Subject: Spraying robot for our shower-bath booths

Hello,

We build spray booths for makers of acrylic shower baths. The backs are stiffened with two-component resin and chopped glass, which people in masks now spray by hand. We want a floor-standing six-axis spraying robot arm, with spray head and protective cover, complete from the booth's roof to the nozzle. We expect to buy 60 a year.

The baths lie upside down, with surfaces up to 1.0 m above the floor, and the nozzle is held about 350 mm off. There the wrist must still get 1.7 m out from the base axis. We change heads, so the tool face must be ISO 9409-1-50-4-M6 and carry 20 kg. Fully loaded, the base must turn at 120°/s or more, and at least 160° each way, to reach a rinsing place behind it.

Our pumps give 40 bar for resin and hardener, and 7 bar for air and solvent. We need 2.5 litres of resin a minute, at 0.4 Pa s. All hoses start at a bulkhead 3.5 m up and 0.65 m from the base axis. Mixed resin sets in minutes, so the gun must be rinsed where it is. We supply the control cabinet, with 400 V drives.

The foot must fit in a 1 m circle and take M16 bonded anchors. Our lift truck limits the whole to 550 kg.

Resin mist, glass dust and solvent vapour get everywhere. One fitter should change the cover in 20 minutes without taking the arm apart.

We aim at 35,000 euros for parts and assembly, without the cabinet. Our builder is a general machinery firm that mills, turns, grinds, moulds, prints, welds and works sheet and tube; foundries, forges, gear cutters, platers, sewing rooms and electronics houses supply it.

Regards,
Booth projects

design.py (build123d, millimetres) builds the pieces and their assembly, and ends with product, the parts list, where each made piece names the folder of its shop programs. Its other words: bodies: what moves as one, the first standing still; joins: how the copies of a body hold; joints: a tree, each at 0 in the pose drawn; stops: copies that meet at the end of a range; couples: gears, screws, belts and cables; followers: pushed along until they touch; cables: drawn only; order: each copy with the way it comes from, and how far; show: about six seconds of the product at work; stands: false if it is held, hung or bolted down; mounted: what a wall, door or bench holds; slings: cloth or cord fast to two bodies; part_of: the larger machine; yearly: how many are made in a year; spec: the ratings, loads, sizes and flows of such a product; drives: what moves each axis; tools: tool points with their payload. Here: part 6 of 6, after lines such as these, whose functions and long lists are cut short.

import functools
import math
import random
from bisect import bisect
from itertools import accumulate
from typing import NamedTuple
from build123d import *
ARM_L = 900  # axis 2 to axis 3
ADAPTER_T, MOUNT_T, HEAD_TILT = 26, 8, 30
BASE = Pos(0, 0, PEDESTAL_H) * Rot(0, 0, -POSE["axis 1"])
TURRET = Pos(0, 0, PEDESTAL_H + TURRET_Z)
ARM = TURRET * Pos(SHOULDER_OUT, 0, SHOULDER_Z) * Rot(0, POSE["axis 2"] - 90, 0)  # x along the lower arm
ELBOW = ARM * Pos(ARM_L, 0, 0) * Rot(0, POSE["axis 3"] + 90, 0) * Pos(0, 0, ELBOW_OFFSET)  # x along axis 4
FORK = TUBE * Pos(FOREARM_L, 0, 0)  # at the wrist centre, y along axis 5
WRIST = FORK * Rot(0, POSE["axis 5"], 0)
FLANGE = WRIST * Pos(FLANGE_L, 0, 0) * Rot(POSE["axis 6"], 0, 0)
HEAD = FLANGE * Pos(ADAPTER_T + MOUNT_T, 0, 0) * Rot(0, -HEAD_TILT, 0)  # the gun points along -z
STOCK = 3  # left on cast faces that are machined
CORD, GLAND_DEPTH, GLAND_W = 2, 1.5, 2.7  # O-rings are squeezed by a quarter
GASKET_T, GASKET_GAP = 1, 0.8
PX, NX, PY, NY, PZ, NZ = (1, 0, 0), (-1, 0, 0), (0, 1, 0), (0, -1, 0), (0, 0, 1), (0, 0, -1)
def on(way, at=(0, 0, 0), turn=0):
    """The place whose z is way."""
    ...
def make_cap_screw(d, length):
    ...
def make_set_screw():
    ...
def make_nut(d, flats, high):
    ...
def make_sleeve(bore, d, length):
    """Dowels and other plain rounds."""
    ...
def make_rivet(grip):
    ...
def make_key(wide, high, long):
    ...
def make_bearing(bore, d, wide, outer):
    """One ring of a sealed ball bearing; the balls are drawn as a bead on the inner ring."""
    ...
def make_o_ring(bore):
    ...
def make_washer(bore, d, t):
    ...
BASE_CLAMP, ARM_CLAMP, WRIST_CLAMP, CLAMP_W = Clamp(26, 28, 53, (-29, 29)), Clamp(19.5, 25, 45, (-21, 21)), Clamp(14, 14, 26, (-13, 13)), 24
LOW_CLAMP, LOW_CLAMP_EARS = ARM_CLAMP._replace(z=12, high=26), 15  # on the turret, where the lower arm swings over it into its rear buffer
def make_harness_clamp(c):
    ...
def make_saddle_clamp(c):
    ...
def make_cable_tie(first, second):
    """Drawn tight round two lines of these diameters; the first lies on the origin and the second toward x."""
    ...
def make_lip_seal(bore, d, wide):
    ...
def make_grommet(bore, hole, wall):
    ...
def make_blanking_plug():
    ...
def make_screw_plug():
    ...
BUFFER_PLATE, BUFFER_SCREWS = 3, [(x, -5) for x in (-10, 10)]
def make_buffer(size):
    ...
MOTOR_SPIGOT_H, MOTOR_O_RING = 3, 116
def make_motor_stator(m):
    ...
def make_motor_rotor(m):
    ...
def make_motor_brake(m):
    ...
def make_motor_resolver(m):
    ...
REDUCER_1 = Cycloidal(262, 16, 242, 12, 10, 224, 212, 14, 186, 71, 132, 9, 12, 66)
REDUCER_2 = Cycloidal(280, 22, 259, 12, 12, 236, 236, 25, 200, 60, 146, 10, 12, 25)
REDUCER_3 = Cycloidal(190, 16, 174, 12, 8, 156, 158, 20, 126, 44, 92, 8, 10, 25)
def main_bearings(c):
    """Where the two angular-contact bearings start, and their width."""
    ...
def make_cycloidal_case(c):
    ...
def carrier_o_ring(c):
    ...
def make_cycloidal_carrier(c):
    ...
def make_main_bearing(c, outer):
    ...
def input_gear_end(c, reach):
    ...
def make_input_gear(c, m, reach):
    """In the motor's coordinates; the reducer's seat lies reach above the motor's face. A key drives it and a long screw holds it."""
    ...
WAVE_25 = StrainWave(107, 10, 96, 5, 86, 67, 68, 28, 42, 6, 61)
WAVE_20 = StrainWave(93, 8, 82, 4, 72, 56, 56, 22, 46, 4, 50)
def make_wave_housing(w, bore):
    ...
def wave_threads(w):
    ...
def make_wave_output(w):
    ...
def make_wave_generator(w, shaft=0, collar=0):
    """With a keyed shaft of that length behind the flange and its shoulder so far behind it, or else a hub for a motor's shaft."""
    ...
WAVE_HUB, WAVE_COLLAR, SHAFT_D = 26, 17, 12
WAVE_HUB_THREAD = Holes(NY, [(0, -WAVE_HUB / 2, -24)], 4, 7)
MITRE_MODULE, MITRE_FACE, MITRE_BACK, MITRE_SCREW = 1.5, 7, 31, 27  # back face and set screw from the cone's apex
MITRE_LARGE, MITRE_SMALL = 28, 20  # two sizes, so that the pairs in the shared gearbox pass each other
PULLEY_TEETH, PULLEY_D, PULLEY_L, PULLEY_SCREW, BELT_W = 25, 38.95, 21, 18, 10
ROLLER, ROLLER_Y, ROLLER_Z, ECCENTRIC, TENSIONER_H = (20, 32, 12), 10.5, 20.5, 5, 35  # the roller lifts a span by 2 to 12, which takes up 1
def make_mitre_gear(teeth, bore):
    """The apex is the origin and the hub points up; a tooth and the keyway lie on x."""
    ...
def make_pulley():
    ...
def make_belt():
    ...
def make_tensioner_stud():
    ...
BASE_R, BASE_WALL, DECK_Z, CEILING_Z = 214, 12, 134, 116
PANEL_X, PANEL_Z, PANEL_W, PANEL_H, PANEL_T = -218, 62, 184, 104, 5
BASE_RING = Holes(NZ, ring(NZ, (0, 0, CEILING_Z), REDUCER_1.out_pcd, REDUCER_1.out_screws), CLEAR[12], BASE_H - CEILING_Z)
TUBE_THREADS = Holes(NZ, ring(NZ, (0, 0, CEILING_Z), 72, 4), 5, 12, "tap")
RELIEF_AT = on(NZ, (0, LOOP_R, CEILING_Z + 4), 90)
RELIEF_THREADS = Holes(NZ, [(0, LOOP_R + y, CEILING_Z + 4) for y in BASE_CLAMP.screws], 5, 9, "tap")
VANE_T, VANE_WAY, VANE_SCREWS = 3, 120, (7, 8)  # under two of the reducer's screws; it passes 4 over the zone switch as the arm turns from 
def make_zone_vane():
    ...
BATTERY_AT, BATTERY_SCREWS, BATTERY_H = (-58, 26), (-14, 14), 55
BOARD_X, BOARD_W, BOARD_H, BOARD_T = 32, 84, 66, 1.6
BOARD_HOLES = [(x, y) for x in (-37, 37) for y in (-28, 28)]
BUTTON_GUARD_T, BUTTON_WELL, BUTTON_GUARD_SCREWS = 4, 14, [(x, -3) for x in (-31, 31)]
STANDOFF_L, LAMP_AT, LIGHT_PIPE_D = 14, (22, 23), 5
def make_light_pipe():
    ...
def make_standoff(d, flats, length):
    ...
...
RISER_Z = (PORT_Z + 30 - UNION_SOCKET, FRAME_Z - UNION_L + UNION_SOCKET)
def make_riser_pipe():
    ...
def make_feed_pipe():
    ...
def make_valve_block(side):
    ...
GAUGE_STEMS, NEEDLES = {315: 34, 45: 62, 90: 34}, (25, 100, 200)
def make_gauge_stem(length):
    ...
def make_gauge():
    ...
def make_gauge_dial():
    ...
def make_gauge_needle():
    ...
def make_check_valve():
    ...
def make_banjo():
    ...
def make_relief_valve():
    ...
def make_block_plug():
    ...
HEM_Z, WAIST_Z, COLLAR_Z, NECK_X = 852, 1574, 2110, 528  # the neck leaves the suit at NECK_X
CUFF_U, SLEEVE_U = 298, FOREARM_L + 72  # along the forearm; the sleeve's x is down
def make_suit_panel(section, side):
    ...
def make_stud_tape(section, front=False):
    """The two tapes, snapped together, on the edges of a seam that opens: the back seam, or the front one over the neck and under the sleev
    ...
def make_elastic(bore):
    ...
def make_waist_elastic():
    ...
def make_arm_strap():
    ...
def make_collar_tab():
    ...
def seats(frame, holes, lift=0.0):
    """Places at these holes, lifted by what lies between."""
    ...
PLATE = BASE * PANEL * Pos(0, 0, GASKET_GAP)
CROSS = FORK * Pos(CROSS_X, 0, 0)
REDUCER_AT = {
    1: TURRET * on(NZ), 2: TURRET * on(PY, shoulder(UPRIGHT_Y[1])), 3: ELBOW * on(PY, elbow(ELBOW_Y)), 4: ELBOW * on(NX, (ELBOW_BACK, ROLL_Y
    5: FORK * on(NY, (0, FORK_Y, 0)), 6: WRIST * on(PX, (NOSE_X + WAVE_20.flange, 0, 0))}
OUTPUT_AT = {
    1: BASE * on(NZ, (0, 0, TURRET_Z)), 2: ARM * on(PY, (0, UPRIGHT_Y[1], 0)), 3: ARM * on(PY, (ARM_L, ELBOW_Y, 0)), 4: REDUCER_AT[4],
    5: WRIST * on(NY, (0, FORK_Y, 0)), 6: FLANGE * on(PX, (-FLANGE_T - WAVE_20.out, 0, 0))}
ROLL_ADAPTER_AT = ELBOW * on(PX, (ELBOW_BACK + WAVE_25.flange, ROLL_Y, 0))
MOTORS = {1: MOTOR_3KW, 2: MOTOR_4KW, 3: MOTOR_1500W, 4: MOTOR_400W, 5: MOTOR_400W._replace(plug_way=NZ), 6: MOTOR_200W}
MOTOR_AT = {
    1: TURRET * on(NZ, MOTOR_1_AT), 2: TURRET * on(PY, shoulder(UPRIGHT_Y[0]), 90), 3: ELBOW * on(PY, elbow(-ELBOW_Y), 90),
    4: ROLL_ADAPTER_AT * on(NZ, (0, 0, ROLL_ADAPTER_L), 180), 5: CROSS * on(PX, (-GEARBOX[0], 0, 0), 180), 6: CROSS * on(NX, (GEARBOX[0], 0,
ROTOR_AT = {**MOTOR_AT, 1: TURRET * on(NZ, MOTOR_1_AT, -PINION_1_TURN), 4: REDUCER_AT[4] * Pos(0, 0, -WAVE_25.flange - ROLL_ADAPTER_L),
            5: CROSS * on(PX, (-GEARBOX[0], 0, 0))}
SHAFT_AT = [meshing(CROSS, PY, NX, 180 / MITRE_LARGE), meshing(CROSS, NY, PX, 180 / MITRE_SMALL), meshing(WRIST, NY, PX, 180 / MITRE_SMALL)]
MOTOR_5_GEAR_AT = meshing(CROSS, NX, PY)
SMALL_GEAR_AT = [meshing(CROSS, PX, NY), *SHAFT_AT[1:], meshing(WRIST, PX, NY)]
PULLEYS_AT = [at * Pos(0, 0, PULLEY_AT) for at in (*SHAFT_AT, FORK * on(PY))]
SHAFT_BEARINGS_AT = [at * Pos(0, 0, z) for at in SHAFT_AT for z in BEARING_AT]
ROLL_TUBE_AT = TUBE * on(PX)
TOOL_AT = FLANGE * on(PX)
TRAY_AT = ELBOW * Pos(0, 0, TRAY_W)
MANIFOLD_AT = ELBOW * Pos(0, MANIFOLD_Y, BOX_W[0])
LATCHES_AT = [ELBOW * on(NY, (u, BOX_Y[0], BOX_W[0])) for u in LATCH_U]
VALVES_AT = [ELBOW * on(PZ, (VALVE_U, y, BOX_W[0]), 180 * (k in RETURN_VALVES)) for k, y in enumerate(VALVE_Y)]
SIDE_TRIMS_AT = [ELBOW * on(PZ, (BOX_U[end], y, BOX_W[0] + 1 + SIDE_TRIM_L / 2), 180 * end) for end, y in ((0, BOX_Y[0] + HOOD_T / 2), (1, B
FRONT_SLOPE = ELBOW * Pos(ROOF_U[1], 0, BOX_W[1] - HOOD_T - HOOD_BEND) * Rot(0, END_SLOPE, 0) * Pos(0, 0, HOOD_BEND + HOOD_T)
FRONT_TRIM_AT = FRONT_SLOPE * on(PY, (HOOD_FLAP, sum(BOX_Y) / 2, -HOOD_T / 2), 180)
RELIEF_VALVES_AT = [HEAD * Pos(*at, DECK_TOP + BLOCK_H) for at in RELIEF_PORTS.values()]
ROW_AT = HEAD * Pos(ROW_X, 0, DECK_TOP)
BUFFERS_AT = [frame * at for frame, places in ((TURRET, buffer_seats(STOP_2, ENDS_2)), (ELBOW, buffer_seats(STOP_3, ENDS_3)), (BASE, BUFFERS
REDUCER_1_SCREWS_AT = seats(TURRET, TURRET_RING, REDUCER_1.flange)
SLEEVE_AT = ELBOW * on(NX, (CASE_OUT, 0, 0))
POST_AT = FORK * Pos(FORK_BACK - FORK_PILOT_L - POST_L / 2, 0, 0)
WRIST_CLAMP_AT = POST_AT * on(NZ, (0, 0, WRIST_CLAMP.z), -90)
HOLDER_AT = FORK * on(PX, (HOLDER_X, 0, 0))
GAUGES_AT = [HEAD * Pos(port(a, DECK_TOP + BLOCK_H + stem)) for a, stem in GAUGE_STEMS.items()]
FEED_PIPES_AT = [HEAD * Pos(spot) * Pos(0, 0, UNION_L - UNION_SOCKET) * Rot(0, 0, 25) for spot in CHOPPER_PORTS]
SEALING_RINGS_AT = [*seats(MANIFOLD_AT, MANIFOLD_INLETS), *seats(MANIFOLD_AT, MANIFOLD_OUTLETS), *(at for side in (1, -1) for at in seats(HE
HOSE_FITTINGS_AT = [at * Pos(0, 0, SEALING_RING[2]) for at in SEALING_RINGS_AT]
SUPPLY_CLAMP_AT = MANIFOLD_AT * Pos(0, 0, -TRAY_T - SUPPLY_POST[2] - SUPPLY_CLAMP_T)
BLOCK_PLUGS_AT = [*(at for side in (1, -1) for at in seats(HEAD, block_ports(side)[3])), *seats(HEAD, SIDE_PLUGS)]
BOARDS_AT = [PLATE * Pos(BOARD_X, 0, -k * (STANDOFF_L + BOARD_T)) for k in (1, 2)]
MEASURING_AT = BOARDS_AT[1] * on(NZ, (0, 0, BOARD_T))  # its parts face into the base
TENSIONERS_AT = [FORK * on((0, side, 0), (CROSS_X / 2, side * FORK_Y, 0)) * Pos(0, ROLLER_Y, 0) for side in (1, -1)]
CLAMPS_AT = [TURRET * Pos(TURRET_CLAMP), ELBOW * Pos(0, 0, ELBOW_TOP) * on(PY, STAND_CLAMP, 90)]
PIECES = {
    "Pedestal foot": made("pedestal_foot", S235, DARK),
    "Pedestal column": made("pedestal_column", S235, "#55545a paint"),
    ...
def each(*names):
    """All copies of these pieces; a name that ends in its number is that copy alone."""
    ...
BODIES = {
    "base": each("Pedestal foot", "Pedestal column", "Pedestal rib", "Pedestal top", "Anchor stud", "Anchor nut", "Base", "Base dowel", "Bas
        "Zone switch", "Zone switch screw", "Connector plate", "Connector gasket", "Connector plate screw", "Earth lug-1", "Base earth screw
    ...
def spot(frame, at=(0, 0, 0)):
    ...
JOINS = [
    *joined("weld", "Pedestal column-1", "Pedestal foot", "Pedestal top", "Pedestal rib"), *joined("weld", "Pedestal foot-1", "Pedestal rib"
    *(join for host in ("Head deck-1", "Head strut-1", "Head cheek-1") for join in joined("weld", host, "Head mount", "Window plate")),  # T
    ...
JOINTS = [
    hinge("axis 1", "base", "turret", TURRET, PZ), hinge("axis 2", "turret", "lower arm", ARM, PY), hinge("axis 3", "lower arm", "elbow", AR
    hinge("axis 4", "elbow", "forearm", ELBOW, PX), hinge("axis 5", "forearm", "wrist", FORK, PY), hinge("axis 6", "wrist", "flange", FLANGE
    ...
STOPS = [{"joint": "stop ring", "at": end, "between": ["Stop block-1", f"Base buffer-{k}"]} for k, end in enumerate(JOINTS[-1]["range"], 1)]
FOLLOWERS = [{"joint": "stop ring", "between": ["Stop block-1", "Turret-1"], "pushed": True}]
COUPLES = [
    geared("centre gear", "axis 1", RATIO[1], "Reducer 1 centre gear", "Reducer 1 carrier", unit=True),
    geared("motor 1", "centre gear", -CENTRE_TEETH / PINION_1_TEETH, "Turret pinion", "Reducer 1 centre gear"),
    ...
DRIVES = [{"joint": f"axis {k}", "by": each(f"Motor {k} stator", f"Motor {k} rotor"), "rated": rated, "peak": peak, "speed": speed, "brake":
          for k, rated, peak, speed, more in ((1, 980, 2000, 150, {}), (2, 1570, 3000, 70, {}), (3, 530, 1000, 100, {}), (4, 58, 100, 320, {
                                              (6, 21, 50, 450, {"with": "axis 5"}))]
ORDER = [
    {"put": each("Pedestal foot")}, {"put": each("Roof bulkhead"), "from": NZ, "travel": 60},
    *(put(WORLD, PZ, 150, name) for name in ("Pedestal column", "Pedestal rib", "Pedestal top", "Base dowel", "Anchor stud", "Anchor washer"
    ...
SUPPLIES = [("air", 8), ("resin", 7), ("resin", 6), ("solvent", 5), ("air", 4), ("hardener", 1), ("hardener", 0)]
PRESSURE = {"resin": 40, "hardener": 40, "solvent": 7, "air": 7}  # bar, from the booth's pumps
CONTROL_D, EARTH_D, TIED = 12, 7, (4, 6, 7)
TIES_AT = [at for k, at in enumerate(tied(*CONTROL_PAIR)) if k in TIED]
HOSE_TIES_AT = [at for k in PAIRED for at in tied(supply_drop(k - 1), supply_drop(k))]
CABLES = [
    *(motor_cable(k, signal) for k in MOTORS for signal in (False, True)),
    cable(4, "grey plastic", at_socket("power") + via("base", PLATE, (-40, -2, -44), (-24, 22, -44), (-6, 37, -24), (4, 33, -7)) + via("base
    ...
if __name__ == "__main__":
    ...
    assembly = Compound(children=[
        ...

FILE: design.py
        *[at * make_cap_screw(3, 8) for at in [PLATE * Pos(BOARD_X + x, y, PANEL_T + BUTTON_GUARD_T) for x, y in BUTTON_GUARD_SCREWS]],  # Button guard screw
        PLATE * Pos(BOARD_X, 0, 0) * Pos(*LAMP_AT) * make_light_pipe(),  # Light pipe-1
        *[at * make_standoff(3, 5.5, STANDOFF_L) for at in [at * on(NZ, (x, y, STANDOFF_L + BOARD_T)) for at in BOARDS_AT for x, y in BOARD_HOLES]],  # Standoff
        BOARDS_AT[0] * make_board(),  # Brake release board-1
        MEASURING_AT * make_board(),  # Measuring board-1
        *[at * make_cap_screw(3, 6) for at in [BOARDS_AT[1] * on(NZ, (x, y, 0)) for x, y in BOARD_HOLES]],  # Board screw
        PLATE * on(NZ, (*BATTERY_AT, 0)) * make_battery(),  # Backup battery-1
        *[at * make_cap_screw(3, 5) for at in [PLATE * on(NZ, (BATTERY_AT[0] + x, BATTERY_AT[1], -2)) for x in BATTERY_SCREWS]],  # Battery screw
        BASE * Pos(0, 0, CEILING_Z) * make_cable_tube(),  # Cable tube-1
        BASE * Pos(0, 0, CEILING_Z + TUBE_GLAND_Z) * make_o_ring(TUBE_O_RING),  # Cable tube O-ring-1
        BASE * on(NZ, (0, 0, CEILING_Z - 4)) * make_cable_guide(),  # Cable guide-1
        BASE * RELIEF_AT * make_harness_clamp(BASE_CLAMP),  # Strain relief-1
        *[at * make_cap_screw(5, 60) for at in seats(BASE, RELIEF_THREADS, BASE_CLAMP.high)],  # Strain relief screw
        *[at * make_cap_screw(5, 25) for at in seats(BASE, TUBE_THREADS, 4 + GUIDE_RING_T)],  # Cable tube screw
        REDUCER_AT[1] * make_cycloidal_case(REDUCER_1),  # Reducer 1 case-1
        OUTPUT_AT[1] * make_cycloidal_carrier(REDUCER_1),  # Reducer 1 carrier-1
        *[at * make_main_bearing(REDUCER_1, False) for at in [REDUCER_AT[1] * Pos(0, 0, z) for z in main_bearings(REDUCER_1)[0]]],  # Reducer 1 bearing inner ring
        *[at * make_main_bearing(REDUCER_1, True) for at in [REDUCER_AT[1] * Pos(0, 0, z) for z in main_bearings(REDUCER_1)[0]]],  # Reducer 1 bearing outer ring
        REDUCER_AT[1] * Pos(0, 0, REDUCER_1.out - 16) * make_lip_seal(REDUCER_1.carrier, REDUCER_1.carrier + 18, 8),  # Reducer 1 lip seal-1
        REDUCER_AT[1] * Pos(0, 0, -REDUCER_1.behind / 2) * make_o_ring(REDUCER_1.spigot - 2 * GLAND_DEPTH),  # Reducer 1 O-ring-1
        OUTPUT_AT[1] * Pos(0, 0, REDUCER_1.out - GLAND_DEPTH / 2) * make_o_ring(carrier_o_ring(REDUCER_1)),  # Carrier 1 O-ring-1
        *[at * make_cap_screw(12, 40) for at in seats(BASE, BASE_RING)],  # Carrier 1 screw
        TURRET * Rot(0, 0, MOTOR_1_WAY) * make_centre_gear(),  # Reducer 1 centre gear-1
        REDUCER_AT[1] * on(PX, DRAIN_PORT.spots[0]) * make_drain_cock(),  # Drain cock-1
        TURRET * make_turret(),  # Turret-1
        *[at * make_cap_screw(10, 30) for at in [at * Pos(0, 0, VANE_T * (k in VANE_SCREWS)) for k, at in enumerate(REDUCER_1_SCREWS_AT)]],  # Reducer 1 screw
        TURRET * Pos(0, 0, ROOF_Z) * make_bearing(*CENTRE_BEARING, False),  # Centre bearing inner ring-1
        TURRET * Pos(0, 0, ROOF_Z) * make_bearing(*CENTRE_BEARING, True),  # Centre bearing outer ring-1
        TURRET * Pos(0, 0, ROOF_Z + 12) * make_lip_seal(*TUBE_SEAL),  # Cable tube seal-1
        ROTOR_AT[1] * make_turret_pinion(),  # Turret pinion-1
        *[at * make_set_screw() for at in seats(ROTOR_AT[1], PINION_1_SCREW, -3)],  # Pinion set screw
        MOTOR_AT[1] * make_motor_stator(MOTORS[1]),  # Motor 1 stator-1
        ROTOR_AT[1] * make_motor_rotor(MOTORS[1]),  # Motor 1 rotor-1
        MOTOR_AT[1] * make_motor_brake(MOTORS[1]),  # Motor 1 brake-1
        MOTOR_AT[1] * make_motor_resolver(MOTORS[1]),  # Motor 1 resolver-1
        *[at * make_cap_screw(8, 25) for at in seats(TURRET, MOTOR_1_THREADS, MOTORS[1].flange)],  # Motor 1 screw
        *[at * make_o_ring(MOTOR_O_RING) for at in [MOTOR_AT[k] * Pos(0, 0, -GLAND_DEPTH / 2) for k in (1, 2, 3)]],  # Motor O-ring
        *[at * make_cap_screw(8, 90) for at in [ROTOR_AT[2] * Pos(0, 0, input_gear_end(REDUCER_2, UPRIGHT_Y[1] - UPRIGHT_Y[0]))]],  # Input gear 2 screw
        *[at * make_cap_screw(8, 100) for at in [ROTOR_AT[3] * Pos(0, 0, input_gear_end(REDUCER_3, 2 * ELBOW_Y))]],  # Input gear 3 screw
        TURRET * Rot(0, 0, VANE_WAY) * Pos(0, 0, -REDUCER_1.flange - VANE_T) * make_zone_vane(),  # Zone vane-1
        CLAMPS_AT[1] * make_harness_clamp(ARM_CLAMP),  # Harness clamp-1
        CLAMPS_AT[0] * make_saddle_clamp(LOW_CLAMP),  # Turret clamp-1
        *[at * make_cap_screw(5, 25) for at in seats(TURRET, TURRET_CLAMP_THREADS, LOW_CLAMP_EARS)],  # Turret clamp screw
        *[at * make_cap_screw(5, 50) for at in seats(ELBOW * Pos(0, 0, ELBOW_TOP), STAND_CLAMP_THREADS, ARM_CLAMP.high)],  # Elbow clamp screw
        *[at * make_screw_plug() for at in seats(TURRET, TURRET_PLUG) + seats(TURRET, SHOULDER_PLUGS) + seats(ELBOW, ELBOW_PLUGS) + seats(ELBOW, CASE_PLUGS) + seats(CROSS, GEARBOX_PLUG)],  # Oil plug
        *[at * make_blanking_plug() for at in seats(ROLL_ADAPTER_AT, KEY_HOLE) + seats(FORK, ZERO_5)],  # Blanking plug
        REDUCER_AT[2] * make_cycloidal_case(REDUCER_2),  # Reducer 2 case-1
        OUTPUT_AT[2] * make_cycloidal_carrier(REDUCER_2),  # Reducer 2 carrier-1
        *[at * make_main_bearing(REDUCER_2, False) for at in [REDUCER_AT[2] * Pos(0, 0, z) for z in main_bearings(REDUCER_2)[0]]],  # Reducer 2 bearing inner ring
        *[at * make_main_bearing(REDUCER_2, True) for at in [REDUCER_AT[2] * Pos(0, 0, z) for z in main_bearings(REDUCER_2)[0]]],  # Reducer 2 bearing outer ring
        REDUCER_AT[2] * Pos(0, 0, REDUCER_2.out - 16) * make_lip_seal(REDUCER_2.carrier, REDUCER_2.carrier + 18, 8),  # Reducer 2 lip seal-1
        REDUCER_AT[2] * Pos(0, 0, -REDUCER_2.behind / 2) * make_o_ring(REDUCER_2.spigot - 2 * GLAND_DEPTH),  # Reducer 2 O-ring-1
        OUTPUT_AT[2] * Pos(0, 0, REDUCER_2.out - GLAND_DEPTH / 2) * make_o_ring(carrier_o_ring(REDUCER_2)),  # Carrier 2 O-ring-1
        ROTOR_AT[2] * make_input_gear(REDUCER_2, MOTORS[2], UPRIGHT_Y[1] - UPRIGHT_Y[0]),  # Reducer 2 input gear-1
        *[at * make_cap_screw(12, 40) for at in seats(TURRET, SHOULDER_RING, REDUCER_2.flange)],  # Reducer 2 screw
        MOTOR_AT[2] * make_motor_stator(MOTORS[2]),  # Motor 2 stator-1
        ROTOR_AT[2] * make_motor_rotor(MOTORS[2]),  # Motor 2 rotor-1
        MOTOR_AT[2] * make_motor_brake(MOTORS[2]),  # Motor 2 brake-1
        MOTOR_AT[2] * make_motor_resolver(MOTORS[2]),  # Motor 2 resolver-1
        *[at * make_cap_screw(8, 22) for at in seats(TURRET, MOTOR_2_THREADS, MOTORS[2].flange)],  # Motor 2 screw
        *[at * make_buffer(STOP_2.buffer) for at in BUFFERS_AT[:2]],  # Shoulder buffer
        *[at * make_cap_screw(6, 14) for at in [at * Pos(x, y, BUFFER_PLATE) for at in BUFFERS_AT for x, y in BUFFER_SCREWS]],  # Buffer screw
        ARM * make_lower_arm(),  # Lower arm-1
        *[at * make_cap_screw(12, 35) for at in seats(ARM, hub_ring(HUBS[0]), 2.5)],  # Carrier 2 screw
        *[at * make_cap_screw(10, 35) for at in seats(ARM, hub_ring(HUBS[1]), 2)],  # Carrier 3 screw
        seats(ARM, hub_dog(HUBS[0]))[0] * make_stop_dog(STOP_2),  # Shoulder dog-1
        seats(ARM, hub_dog(HUBS[1]))[0] * make_stop_dog(STOP_3),  # Elbow dog-1
        *[at * make_washer(13, 24, 2.5) for at in seats(ARM, hub_ring(HUBS[0]))],  # Carrier 2 washer
        *[at * make_washer(10.5, 20, 2) for at in seats(ARM, hub_ring(HUBS[1]))],  # Carrier 3 washer
        ARM * on(PY, (0, HUBS[0].cover, 0)) * make_hub_cover(HUBS[0]),  # Shoulder cover-1
        ARM * on(PY, (ARM_L, HUBS[1].cover, 0)) * make_hub_cover(HUBS[1]),  # Elbow cover-1
        *[at * make_cap_screw(5, 12) for at in [at for h in HUBS for at in seats(ARM, hub_cover_threads(h), COVER_T)]],  # Arm cover screw
        *[at * make_grommet(GROMMET_BORE, GROMMET_HOLE, COVER_T) for at in [ARM * on(PY, (h.x, h.cover, 0)) for h in HUBS]],  # Grommet
        REDUCER_AT[3] * make_cycloidal_case(REDUCER_3),  # Reducer 3 case-1
        OUTPUT_AT[3] * make_cycloidal_carrier(REDUCER_3),  # Reducer 3 carrier-1
        *[at * make_main_bearing(REDUCER_3, False) for at in [REDUCER_AT[3] * Pos(0, 0, z) for z in main_bearings(REDUCER_3)[0]]],  # Reducer 3 bearing inner ring
        *[at * make_main_bearing(REDUCER_3, True) for at in [REDUCER_AT[3] * Pos(0, 0, z) for z in main_bearings(REDUCER_3)[0]]],  # Reducer 3 bearing outer ring
        REDUCER_AT[3] * Pos(0, 0, REDUCER_3.out - 16) * make_lip_seal(REDUCER_3.carrier, REDUCER_3.carrier + 18, 8),  # Reducer 3 lip seal-1
        REDUCER_AT[3] * Pos(0, 0, -REDUCER_3.behind / 2) * make_o_ring(REDUCER_3.spigot - 2 * GLAND_DEPTH),  # Reducer 3 O-ring-1
        OUTPUT_AT[3] * Pos(0, 0, REDUCER_3.out - GLAND_DEPTH / 2) * make_o_ring(carrier_o_ring(REDUCER_3)),  # Carrier 3 O-ring-1
        ROTOR_AT[3] * make_input_gear(REDUCER_3, MOTORS[3], 2 * ELBOW_Y),  # Reducer 3 input gear-1
        ELBOW * make_elbow_housing(),  # Elbow housing-1
        *[at * make_cap_screw(8, 30) for at in seats(ELBOW, ELBOW_RING, REDUCER_3.flange)],  # Reducer 3 screw
        MOTOR_AT[3] * make_motor_stator(MOTORS[3]),  # Motor 3 stator-1
        ROTOR_AT[3] * make_motor_rotor(MOTORS[3]),  # Motor 3 rotor-1
        MOTOR_AT[3] * make_motor_brake(MOTORS[3]),  # Motor 3 brake-1
        MOTOR_AT[3] * make_motor_resolver(MOTORS[3]),  # Motor 3 resolver-1
        *[at * make_cap_screw(8, 25) for at in seats(ELBOW, MOTOR_3_THREADS, MOTORS[3].flange)],  # Motor 3 screw
        *[at * make_buffer(STOP_3.buffer) for at in BUFFERS_AT[2:4]],  # Elbow buffer
        ELBOW * on(PX, (ELBOW_BACK, 0, 0)) * make_bearing(*REAR_BEARING, False),  # Rear roll bearing inner ring-1
        ELBOW * on(PX, (ELBOW_BACK, 0, 0)) * make_bearing(*REAR_BEARING, True),  # Rear roll bearing outer ring-1
        ELBOW * on(PX, (FRONT_BEARING_U, 0, 0)) * make_bearing(*FRONT_BEARING, False),  # Front roll bearing inner ring-1
        ELBOW * on(PX, (FRONT_BEARING_U, 0, 0)) * make_bearing(*FRONT_BEARING, True),  # Front roll bearing outer ring-1
        ELBOW * on(PX, (NECK_SEAL_U, 0, 0)) * make_lip_seal(*NECK_SEAL),  # Neck seal-1
        ROLL_TUBE_AT * on(NZ, (0, 0, NECK_U)) * make_neck_ring(),  # Neck ring-1
        ELBOW * on(NX, (REAR_SEAL_U, 0, 0)) * make_lip_seal(*REAR_SEAL),  # Rear roll seal-1
        ROLL_TUBE_AT * Pos(0, 0, ROLL_GLAND_U) * make_o_ring(ROLL_O_RING),  # Roll O-ring-1
        ELBOW * on(NX, (ELBOW_BACK + GLAND_DEPTH / 2, 0, 0)) * make_o_ring(CASE_O_RING),  # Gear case O-ring-1
        ELBOW * on(NX, (CASE_BACK, CASE_Y, 0)) * make_gear_case_gasket(),  # Gear case gasket-1
        SLEEVE_AT * make_cable_sleeve(),  # Cable sleeve-1
        SLEEVE_AT * make_cable_liner(),  # Cable liner-1
        *[at * make_cap_screw(3, 8) for at in seats(SLEEVE_AT, CABLE_SLEEVE_HOLES)],  # Cable sleeve screw
        ROLL_TUBE_AT * Pos(0, 0, TUBE_BACK + 1) * make_lip_seal(*SLEEVE_SEAL),  # Cable sleeve seal-1
        ELBOW * make_gear_case(),  # Gear case-1
        *[at * make_sleeve(0, 6.012, 14) for at in [ELBOW * on(NX, (ELBOW_BACK + 7, y, z)) for y, z in CASE_DOWELS] + seats(ELBOW, CASE_COVER_DOWELS, -8)],  # Gear case dowel
        *[at * make_cap_screw(8, 30) for at in seats(ELBOW, CASE_HOLES, -STOCK)],  # Gear case screw
        ELBOW * on(NX, (CASE_BACK - GASKET_GAP, CASE_Y, 0)) * make_gear_case_cover(),  # Gear case cover-1
        *[at * make_cap_screw(5, 14) for at in seats(ELBOW, CASE_COVER_THREADS, GASKET_GAP + CASE_COVER_T)],  # Gear cover screw
        REDUCER_AT[4] * make_wave_housing(WAVE_25, WAVE_HUB),  # Reducer 4 housing-1
        OUTPUT_AT[4] * make_wave_output(WAVE_25),  # Reducer 4 flexspline-1
        REDUCER_AT[4] * make_wave_generator(WAVE_25),  # Reducer 4 wave generator-1
        ROLL_ADAPTER_AT * make_roll_adapter(),  # Roll adapter-1
        *[at * make_set_screw() for at in seats(REDUCER_AT[4], WAVE_HUB_THREAD)],  # Hub set screw
        *[at * make_cap_screw(5, 45) for at in seats(ELBOW, ROLL_THREADS, WAVE_25.flange + ROLL_ADAPTER_L)],  # Reducer 4 screw
        MOTOR_AT[4] * make_motor_stator(MOTORS[4]),  # Motor 4 stator-1
        ROTOR_AT[4] * make_motor_rotor(MOTORS[4]),  # Motor 4 rotor-1
        MOTOR_AT[4] * make_motor_brake(MOTORS[4]),  # Motor 4 brake-1
        MOTOR_AT[4] * make_motor_resolver(MOTORS[4]),  # Motor 4 resolver-1
        *[at * make_cap_screw(5, 14) for at in seats(ROLL_ADAPTER_AT, MOTOR_4_THREADS, MOTORS[4].flange)],  # Motor 4 screw
        OUTPUT_AT[4] * Pos(0, 0, WAVE_25.out) * make_roll_pinion(),  # Roll pinion-1
        *[at * make_cap_screw(6, 25) for at in seats(OUTPUT_AT[4], wave_threads(WAVE_25), PINION_4_W)],  # Roll pinion screw
        ROLL_TUBE_AT * make_forearm_tube(),  # Forearm tube-1
        ROLL_TUBE_AT * Pos(0, 0, WHEEL_U + WHEEL_HUB_L) * make_roll_spacer(),  # Roll spacer-1
        ROLL_TUBE_AT * Pos(KEYSEAT_X, 0, WHEEL_U) * make_roll_key(),  # Roll key-1
        ROLL_TUBE_AT * Pos(0, 0, WHEEL_U) * make_roll_wheel(),  # Roll wheel-1
        ROLL_TUBE_AT * on(NZ, (0, 0, WHEEL_U)) * make_tab_washer(),  # Roll tab washer-1
        ROLL_TUBE_AT * on(NZ, (0, 0, WHEEL_U - TAB_WASHER_T)) * make_lock_nut(),  # Roll lock nut-1
        FORK * make_fork(),  # Fork-1
        *[at * make_sleeve(0, 6.012, 14) for at in seats(FORK, FORK_DOWEL, -7)],  # Fork dowel
        *[at * make_cap_screw(8, 25) for at in seats(FORK, FORK_THREADS, JOINT_T)],  # Fork screw
        POST_AT * make_clamp_post(),  # Clamp post-1
        *[at * make_cap_screw(4, 35) for at in seats(POST_AT, POST_HOLES)],  # Clamp post screw

        WRIST_CLAMP_AT * make_harness_clamp(WRIST_CLAMP),  # Forearm clamp-1
        *[at * make_cap_screw(5, 35) for at in seats(POST_AT, WRIST_CLAMP_THREADS, WRIST_CLAMP.high)],  # Forearm clamp screw
        CROSS * make_bevel_gearbox(),  # Bevel gearbox-1
        MOTOR_AT[5] * make_motor_stator(MOTORS[5]),  # Motor 5 stator-1
        ROTOR_AT[5] * make_motor_rotor(MOTORS[5]),  # Motor 5 rotor-1
        MOTOR_AT[5] * make_motor_brake(MOTORS[5]),  # Motor 5 brake-1
        MOTOR_AT[5] * make_motor_resolver(MOTORS[5]),  # Motor 5 resolver-1
        *[at * make_cap_screw(5, 14) for at in seats(CROSS, gearbox_threads(-1), MOTORS[5].flange)],  # Motor 5 screw
        MOTOR_AT[6] * make_motor_stator(MOTORS[6]),  # Motor 6 stator-1
        ROTOR_AT[6] * make_motor_rotor(MOTORS[6]),  # Motor 6 rotor-1
        MOTOR_AT[6] * make_motor_brake(MOTORS[6]),  # Motor 6 brake-1
        MOTOR_AT[6] * make_motor_resolver(MOTORS[6]),  # Motor 6 resolver-1
        *[at * make_cap_screw(5, 14) for at in seats(CROSS, gearbox_threads(1), MOTORS[6].flange)],  # Motor 6 screw
        HOLDER_AT * make_motor_holder(),  # Motor holder-1
        *[at * make_cap_screw(5, 18) for at in seats(FORK, HOLDER_HOLES)],  # Motor holder screw
        *[at * make_set_screw() for at in seats(HOLDER_AT, HOLDER_CLAMP, -0.5)],  # Holder set screw
        *[at * make_cartridge() for at in [CROSS * on(way) for way in (PY, NY)]],  # Cartridge
        *[at * make_cap_screw(4, 14) for at in [at for side in (1, -1) for at in seats(FORK, cartridge_threads(side), 6)]],  # Cartridge screw
        *[at * make_wrist_shaft() for at in SHAFT_AT],  # Wrist shaft
        *[at * make_bearing(*SHAFT_BEARING, False) for at in SHAFT_BEARINGS_AT],  # Shaft bearing inner ring
        *[at * make_bearing(*SHAFT_BEARING, True) for at in SHAFT_BEARINGS_AT],  # Shaft bearing outer ring
        *[at * make_key(*SHAFT_KEY) for at in [at * on(PX, (3.5, 0, z)) for at in SHAFT_AT for z in SHAFT_KEYS_AT]],  # Shaft key
        MOTOR_5_GEAR_AT * make_mitre_gear(MITRE_LARGE, MOTORS[5].shaft),  # Motor mitre gear-1
        SHAFT_AT[0] * make_mitre_gear(MITRE_LARGE, SHAFT_D),  # Large mitre gear-1
        *[at * make_mitre_gear(MITRE_SMALL, SHAFT_D) for at in SMALL_GEAR_AT],  # Small mitre gear
        MOTOR_5_GEAR_AT * Pos(0, 0, MITRE_BACK) * make_gear_spacer(MOTORS[5].shaft),  # Large gear spacer-1
        *[at * make_gear_spacer(SHAFT_D) for at in [at * Pos(0, 0, MITRE_BACK) for at in SMALL_GEAR_AT[::3]]],  # Small gear spacer
        *[at * make_pulley() for at in PULLEYS_AT],  # Pulley
        *[at * make_set_screw() for at in [MOTOR_5_GEAR_AT * on(PY, (0, 13, MITRE_SCREW)), *(at * on(PY, (0, 12, MITRE_SCREW)) for at in (SHAFT_AT[0], *SMALL_GEAR_AT))]],  # Gear set screw
        *[at * make_set_screw() for at in [at * on(PY, (0, 12, PULLEY_SCREW)) for at in PULLEYS_AT]],  # Pulley set screw
        *[at * make_belt() for at in [FORK * on((0, side, 0), (CROSS_X / 2, side * (PULLEY_AT + 2.5), 0)) for side in (1, -1)]],  # Timing belt
        REDUCER_AT[5] * make_wave_housing(WAVE_25, SHAFT_D),  # Reducer 5 housing-1
        OUTPUT_AT[5] * make_wave_output(WAVE_25),  # Reducer 5 flexspline-1
        REDUCER_AT[5] * make_wave_generator(WAVE_25, SHAFT_END - FORK_Y - WAVE_25.flange),  # Reducer 5 wave generator-1
        *[at * make_cap_screw(5, 20) for at in seats(FORK, BEND_THREADS, WAVE_25.flange)],  # Reducer 5 screw
        FORK * on(PY, (0, -FORK_Y, 0)) * make_bearing(*SUPPORT_BEARING, False),  # Support bearing inner ring-1
        FORK * on(PY, (0, -FORK_Y, 0)) * make_bearing(*SUPPORT_BEARING, True),  # Support bearing outer ring-1
        WRIST * on(NY, (0, -FORK_Y, 0)) * make_circlip(),  # Trunnion circlip-1
        *[at * make_washer(SHAFT_D + 0.1, 17, 1) for at in [at * Pos(0, 0, z) for at in SHAFT_AT for z in (MITRE_BACK, PULLEY_AT - 1)]],  # Shim ring
        *[at * make_tensioner_stud() for at in TENSIONERS_AT],  # Tensioner stud
        *[at * make_sleeve(*ROLLER) for at in [at * Pos(0, 0, ROLLER_Z) for at in TENSIONERS_AT]],  # Tensioner roller
        *[at * make_cap_screw(6, 45) for at in [at for side in (1, -1) for at in seats(FORK, tensioner_thread(side), TENSIONER_H)]],  # Tensioner screw
        *[at * make_belt_cover_gasket() for at in [FORK * on((0, side, 0), (0, side * FORK_Y, 0)) for side in (1, -1)]],  # Belt cover gasket
        *[at * make_belt_cover() for at in [FORK * on((0, side, 0), (0, side * (FORK_Y + GASKET_GAP), 0)) for side in (1, -1)]],  # Belt cover
        *[at * make_cap_screw(4, 14) for at in [at for side in (1, -1) for at in seats(FORK, belt_cover_threads(side), BELT_COVER_RIM + GASKET_GAP)]],  # Belt cover screw
        FORK * Pos(0, 0, HATCHES[1][2]) * make_access_gasket(1),  # Front access gasket-1
        FORK * Pos(0, 0, HATCHES[1][2] + GASKET_GAP) * make_access_cover(1),  # Front access cover-1
        FORK * on(NZ, (0, 0, -HATCHES[-1][2])) * make_access_gasket(-1),  # Rear access gasket-1
        FORK * on(NZ, (0, 0, -HATCHES[-1][2] - GASKET_GAP)) * make_access_cover(-1),  # Rear access cover-1
        *[at * make_cap_screw(4, 10) for at in [at for side in (1, -1) for at in seats(FORK, hatch_threads(side), HATCH_T + GASKET_GAP)]],  # Access cover screw
        WRIST * make_wrist_body(),  # Wrist body-1
        *[at * make_cap_screw(6, 18) for at in seats(WRIST, WRIST_RING)],  # Wrist body screw
        WRIST * on(NY) * make_trunnion(),  # Trunnion-1
        *[at * make_cap_screw(4, 14) for at in seats(WRIST, TRUNNION_THREADS, 6)],  # Trunnion screw
        REDUCER_AT[6] * make_wave_housing(WAVE_20, WAVE_COLLAR),  # Reducer 6 housing-1
        OUTPUT_AT[6] * make_wave_output(WAVE_20),  # Reducer 6 flexspline-1
        WRIST * on(PX, (NOSE_X + WAVE_20.flange, 0, 0), 180) * make_wave_generator(WAVE_20, NOSE_X - 15, NOSE_X - MITRE_BACK - GEAR_SPACER_L),  # Reducer 6 wave generator-1
        *[at * make_cap_screw(4, 14) for at in seats(WRIST, NOSE_THREADS, WAVE_20.flange)],  # Reducer 6 screw
        TOOL_AT * make_tool_flange(),  # Tool flange-1
        *[at * make_cap_screw(4, 16) for at in seats(TOOL_AT, FLANGE_HOLES)],  # Tool flange screw
        *[at * make_sleeve(0, 6, 14) for at in [TOOL_AT * Pos(25, 0, -6), TOOL_AT * Pos(HEAD_DOWEL) * Pos(0, 0, -6)]],  # Tool dowel
        TOOL_AT * make_head_adapter(),  # Head adapter-1
        *[at * make_cap_screw(6, 25) for at in seats(TOOL_AT, ADAPTER_HOLES)],  # Head adapter screw
        TOOL_AT * Pos(0, 0, ADAPTER_T) * make_head_mount(),  # Head mount-1
        *[at * make_cap_screw(8, 20) for at in seats(TOOL_AT, HEAD_THREADS, MOUNT_T)],  # Head screw
        *[at * make_window_plate() for at in [HEAD * on(PX, (x - FRAME_T, 0, 0)) for x in WINDOW_X]],  # Window plate
        HEAD * Pos(0, 0, FRAME_Z) * make_head_deck(),  # Head deck-1
        HEAD * on(NY, (0, -FRAME_Y, 0)) * make_head_strut(),  # Head strut-1
        HEAD * on(NY, (0, FRAME_Y + FRAME_T, 0)) * make_head_cheek(),  # Head cheek-1
        HEAD * CHUTE_AT * make_fibre_chute(),  # Fibre chute-1
        *[at * make_cap_screw(4, 8) for at in seats(HEAD, CHOPPER_THREADS[2], CHUTE_T)],  # Chute screw
        ROW_AT * make_row_clamp(),  # Hose row clamp-1
        *[at * make_cap_screw(4, 35) for at in [ROW_AT * Pos(0, y, ROW_H) for y in ROW_SCREWS]],  # Row clamp screw
        *[at * make_nut(4, 7, 3.2) for at in [ROW_AT * on(NZ, (0, y, -FRAME_T)) for y in ROW_SCREWS]],  # Row clamp nut
        HEAD * make_chopper(),  # Chopper-1
        *[at * make_cap_screw(5, 14) for at in seats(HEAD, CHOPPER_THREADS[0], FRAME_T)],  # Chopper screw
        HEAD * Pos(GUN_X, 0, 0) * make_gun(),  # Spray gun-1
        HEAD * Pos(GUN_X, 0, NOZZLE_Z) * make_spray_tip(),  # Spray tip-1
        *[at * make_cap_screw(5, 14) for at in seats(HEAD, GUN_THREADS, FRAME_T)],  # Gun screw
        *[at * make_side_valve() for at in [HEAD * on((0, side, 0), (GUN_X, side * 20, SIDE_VALVE_Z)) for side in (1, -1)]],  # Side valve
        *[at * make_pipe_elbow() for at in [HEAD * Pos(port(a, PORT_Z)) * Rot(0, 0, a) for a in PORTS]],  # Pipe elbow
        *[at * make_riser_pipe() for at in [HEAD * Pos(port(a, RISER_Z[0])) for a in PORTS]],  # Riser pipe
        *[at * make_pipe_union() for at in [*(HEAD * on(NZ, port(a, FRAME_Z)) for a in PORTS), *seats(HEAD, CHOPPER_THREADS[1])]],  # Pipe union
        *[at * make_feed_pipe() for at in FEED_PIPES_AT],  # Feed pipe
        HEAD * make_valve_block(1),  # Resin block-1
        HEAD * make_valve_block(-1),  # Hardener block-1
        HEAD * Pos(port(0, DECK_TOP)) * make_check_valve(),  # Check valve-1
        *[at * make_banjo() for at in [HEAD * Pos(port(a, DECK_TOP)) for a in BANJO_PORTS]],  # Banjo fitting
        *[at * make_relief_valve() for at in RELIEF_VALVES_AT],  # Relief valve
        *[at * make_block_plug() for at in BLOCK_PLUGS_AT],  # Block plug
        *[at * make_gauge_stem(GAUGE_STEMS[315]) for at in [HEAD * Pos(port(a, DECK_TOP + BLOCK_H)) for a in (315, 90)]],  # Short gauge stem
        HEAD * Pos(port(45, DECK_TOP + BLOCK_H)) * make_gauge_stem(GAUGE_STEMS[45]),  # Long gauge stem-1
        *[at * make_gauge() for at in GAUGES_AT],  # Gauge
        *[at * make_gauge_dial() for at in [at * on(PX, (10, 0, 32)) for at in GAUGES_AT]],  # Gauge dial
        *[at * make_gauge_needle() for at in [at * on(PX, (11, 0, 32), turn) for at, turn in zip(GAUGES_AT, NEEDLES)]],  # Gauge needle
        ELBOW * Pos(0, 0, ELBOW_TOP) * make_box_stand(),  # Box stand-1
        *[at * make_cap_screw(8, 20) for at in seats(ELBOW, PAD_THREADS, STAND_T)],  # Box stand screw
        TRAY_AT * make_box_tray(),  # Box tray-1
        *[at * make_cap_screw(5, 8) for at in seats(ELBOW * Pos(0, 0, ELBOW_TOP), STAND_THREADS, TRAY_T)],  # Box tray screw
        GUARD * make_box_guard(),  # Box guard-1
        *[at * make_cap_screw(3, 6) for at in seats(GUARD, GUARD_THREADS, TRAY_T)],  # Box guard screw
        MANIFOLD_AT * make_supply_manifold(),  # Supply manifold-1
        *[at * make_standoff(*SUPPLY_POST) for at in seats(MANIFOLD_AT, MANIFOLD_THREADS, TRAY_T)],  # Manifold post
        SUPPLY_CLAMP_AT * make_supply_clamp(),  # Supply clamp-1
        *[at * make_cap_screw(6, 25) for at in seats(SUPPLY_CLAMP_AT, MANIFOLD_THREADS)],  # Supply clamp screw
        *[at * make_washer(*SEALING_RING) for at in SEALING_RINGS_AT],  # Sealing ring
        *[at * make_hose_fitting() for at in HOSE_FITTINGS_AT],  # Hose fitting
        *[at * make_fluid_valve(False) for at in [VALVES_AT[k] for k in FLUID_VALVES]],  # Fluid valve
        *[at * make_fluid_valve(True) for at in [VALVES_AT[k] for k in RETURN_VALVES]],  # Return valve
        *[VALVES_AT[k] * Pos(-PILOT_PORT[0], 0, PILOT_PORT[1]) * make_pilot_plug() for k in PILOT_ENDS],  # Pilot plug
        *[at * make_air_valve(False) for at in [VALVES_AT[k] for k in AIR_VALVES]],  # Air valve
        *[at * make_air_valve(True) for at in [VALVES_AT[k] for k in LOOPED_VALVES]],  # Looped air valve
        ELBOW * Pos(*HUB_AT, BOX_W[0]) * make_distributor(),  # Valve distributor-1
        TRAY_AT * Pos(*TRAY_GROMMET) * make_grommet(GROMMET_BORE, GROMMET_HOLE, TRAY_T),  # Tray grommet-1
        *[at * make_cap_screw(3, 30) for at in seats(TRAY_AT, VALVE_THREADS, VALVE_H) + seats(TRAY_AT, HUB_THREADS, VALVE_H)],  # Valve screw
        ELBOW * Pos(0, 0, BOX_W[1] - HOOD_T) * make_box_hood(),  # Box hood-1
        ELBOW * on(NY, (0, BOX_Y[0], 0)) * make_hood_doubler(0),  # Rear hood doubler-1
        ELBOW * on(NY, (0, BOX_Y[0], 0)) * make_hood_doubler(1),  # Front hood doubler-1
        FRONT_SLOPE * make_hood_seam_strip(),  # Hood seam strip-1
        *[at * make_cap_screw(3, 5) for at in seats(TRAY_AT, HOOD_THREADS, HOOD_T)],  # Box hood screw
        *[at * make_edge_trim(SIDE_TRIM_L) for at in SIDE_TRIMS_AT],  # Side edge trim
        FRONT_TRIM_AT * make_edge_trim(FRONT_TRIM_L),  # Front edge trim-1
        *[at * make_roving_guide() for at in [ELBOW * Pos(u, y, BOX_W[1]) for u, y in GUIDES]],  # Roving guide
        *[at * make_nut(4, 7, 3.2) for at in [ELBOW * on(way, (u, y, w)) for way, w in ((PZ, BOX_W[1]), (NZ, BOX_W[1] - HOOD_T)) for u, y in GUIDES]],  # Guide nut
        *[at * make_toggle_latch() for at in LATCHES_AT],  # Toggle latch
        *[at * make_latch_keeper() for at in LATCHES_AT],  # Latch keeper
        *[at * make_rivet(TRAY_T + 1) for at in [at * Pos(x, y, 1) for at in LATCHES_AT for x, y in LATCH_RIVETS]],  # Latch rivet
        *[at * make_rivet(2) for at in [at * Pos(x, y, 1) for at in LATCHES_AT for x, y in KEEPER_RIVETS]],  # Keeper rivet
        BULKHEAD * make_roof_bulkhead(),  # Roof bulkhead-1
        RETRACTOR_AT * make_retractor_arm(),  # Retractor arm-1
        *[at * make_cap_screw(8, 25) for at in seats(BULKHEAD, BULKHEAD_THREADS, RETRACTOR_ARM_T)],  # Retractor arm screw
        RETRACTOR_AT * make_retractor(),  # Hose retractor-1
        SADDLE * make_hose_saddle(),  # Hose saddle-1
        *[at * make_nut(10, 16, 8.4) for at in [RETRACTOR_AT * Pos(0, 0, RETRACTOR_ARM_T)]],  # Retractor nut
        *[at * make_cable_tie(CONTROL_D, EARTH_D) for at in TIES_AT],  # Cable tie
        *[at * make_cable_tie(ROOF_HOSE_D, ROOF_HOSE_D) for at in HOSE_TIES_AT],  # Hose tie
        *[at * make_hose_coupling() for at in COUPLINGS_AT],  # Hose coupling
        Pos(0, 0, 0) * make_suit_panel("skirt", -1),  # Suit skirt right-1
        Pos(0, 0, 0) * make_suit_panel("skirt", 1),  # Suit skirt left-1
        Pos(0, 0, 0) * make_suit_panel("jacket", -1),  # Suit jacket right-1
        Pos(0, 0, 0) * make_suit_panel("jacket", 1),  # Suit jacket left-1
        ELBOW * Rot(0, 90, 0) * make_suit_panel("sleeve", -1),  # Suit sleeve right-1
        ELBOW * Rot(0, 90, 0) * make_suit_panel("sleeve", 1),  # Suit sleeve left-1
        Pos(*DISC_AT, HEM_Z) * make_elastic(2 * DISC_R),  # Hem elastic-1
        ELBOW * on(PX, (CUFF_U, 0, 0)) * make_elastic(NECK_D),  # Cuff elastic-1
        Pos(0, 0, WAIST_Z) * make_waist_elastic(),  # Waist elastic-1
        ARM * make_arm_strap(),  # Arm strap-1
        Pos(0, 0, 0) * make_collar_tab(),  # Collar tab-1
        Pos(0, 0, 0) * make_stud_tape("skirt"),  # Skirt stud tape-1
        Pos(0, 0, 0) * make_stud_tape("jacket"),  # Jacket stud tape-1
        Pos(0, 0, 0) * make_stud_tape("jacket", True),  # Neck stud tape-1
        ELBOW * Rot(0, 90, 0) * make_stud_tape("sleeve", True),  # Sleeve stud tape-1
    ])

product = {
    "name": "Six-axis spraying robot in a protective suit",
    "yearly": 60,
    "pieces": PIECES, "bodies": BODIES, "joins": JOINS, "joints": JOINTS, "stops": STOPS, "followers": FOLLOWERS, "couples": COUPLES, "drives": DRIVES, "order": ORDER,
    "slings": [[f"Suit {section} {side}-1", *links] for section, links in (("skirt", ("turret", "lower arm")), ("jacket", ("elbow", "lower arm"))) for side in ("right", "left")],
    "tools": [{"on": "Tool flange-1", "at": spot(FLANGE), "payload_kg": 20}],
    "cables": CABLES,
    "show": [
        {"move": {"axis 1": -25, "axis 2": 6, "axis 3": -4, "axis 5": -16}, "seconds": 1},
        {"move": {"axis 1": 25, "axis 4": 15, "axis 5": -24, "axis 6": -28}, "seconds": 1.3},
        {"move": {"axis 1": -25, "axis 2": -8, "axis 3": 6, "axis 4": -15, "axis 6": 28}, "seconds": 1.3},
        {"move": {"axis 1": 160, "axis 2": 0, "axis 3": -10, "axis 4": 0, "axis 6": 0}, "seconds": 1.6},
        {"move": {"axis 1": 0, "axis 3": 0, "axis 5": 0}, "seconds": 1.5},
    ],
    "stands": False, "mounted": each("Pedestal foot", "Roof bulkhead", "Anchor stud"), "part_of": "spray booth",
    "spec": {"grams": 456000,
             "flows": [{"of": medium, "bar": PRESSURE[medium], "bore": 5, **{end: spot(at, (0, 0, FITTING_L - 3)) for end, at in zip(
                 ("out", "in") if valve in RETURN_VALVES else ("in", "out"), HOSE_FITTINGS_AT[k::len(SUPPLIES)])}} for k, (medium, valve) in enumerate(SUPPLIES)]},
}
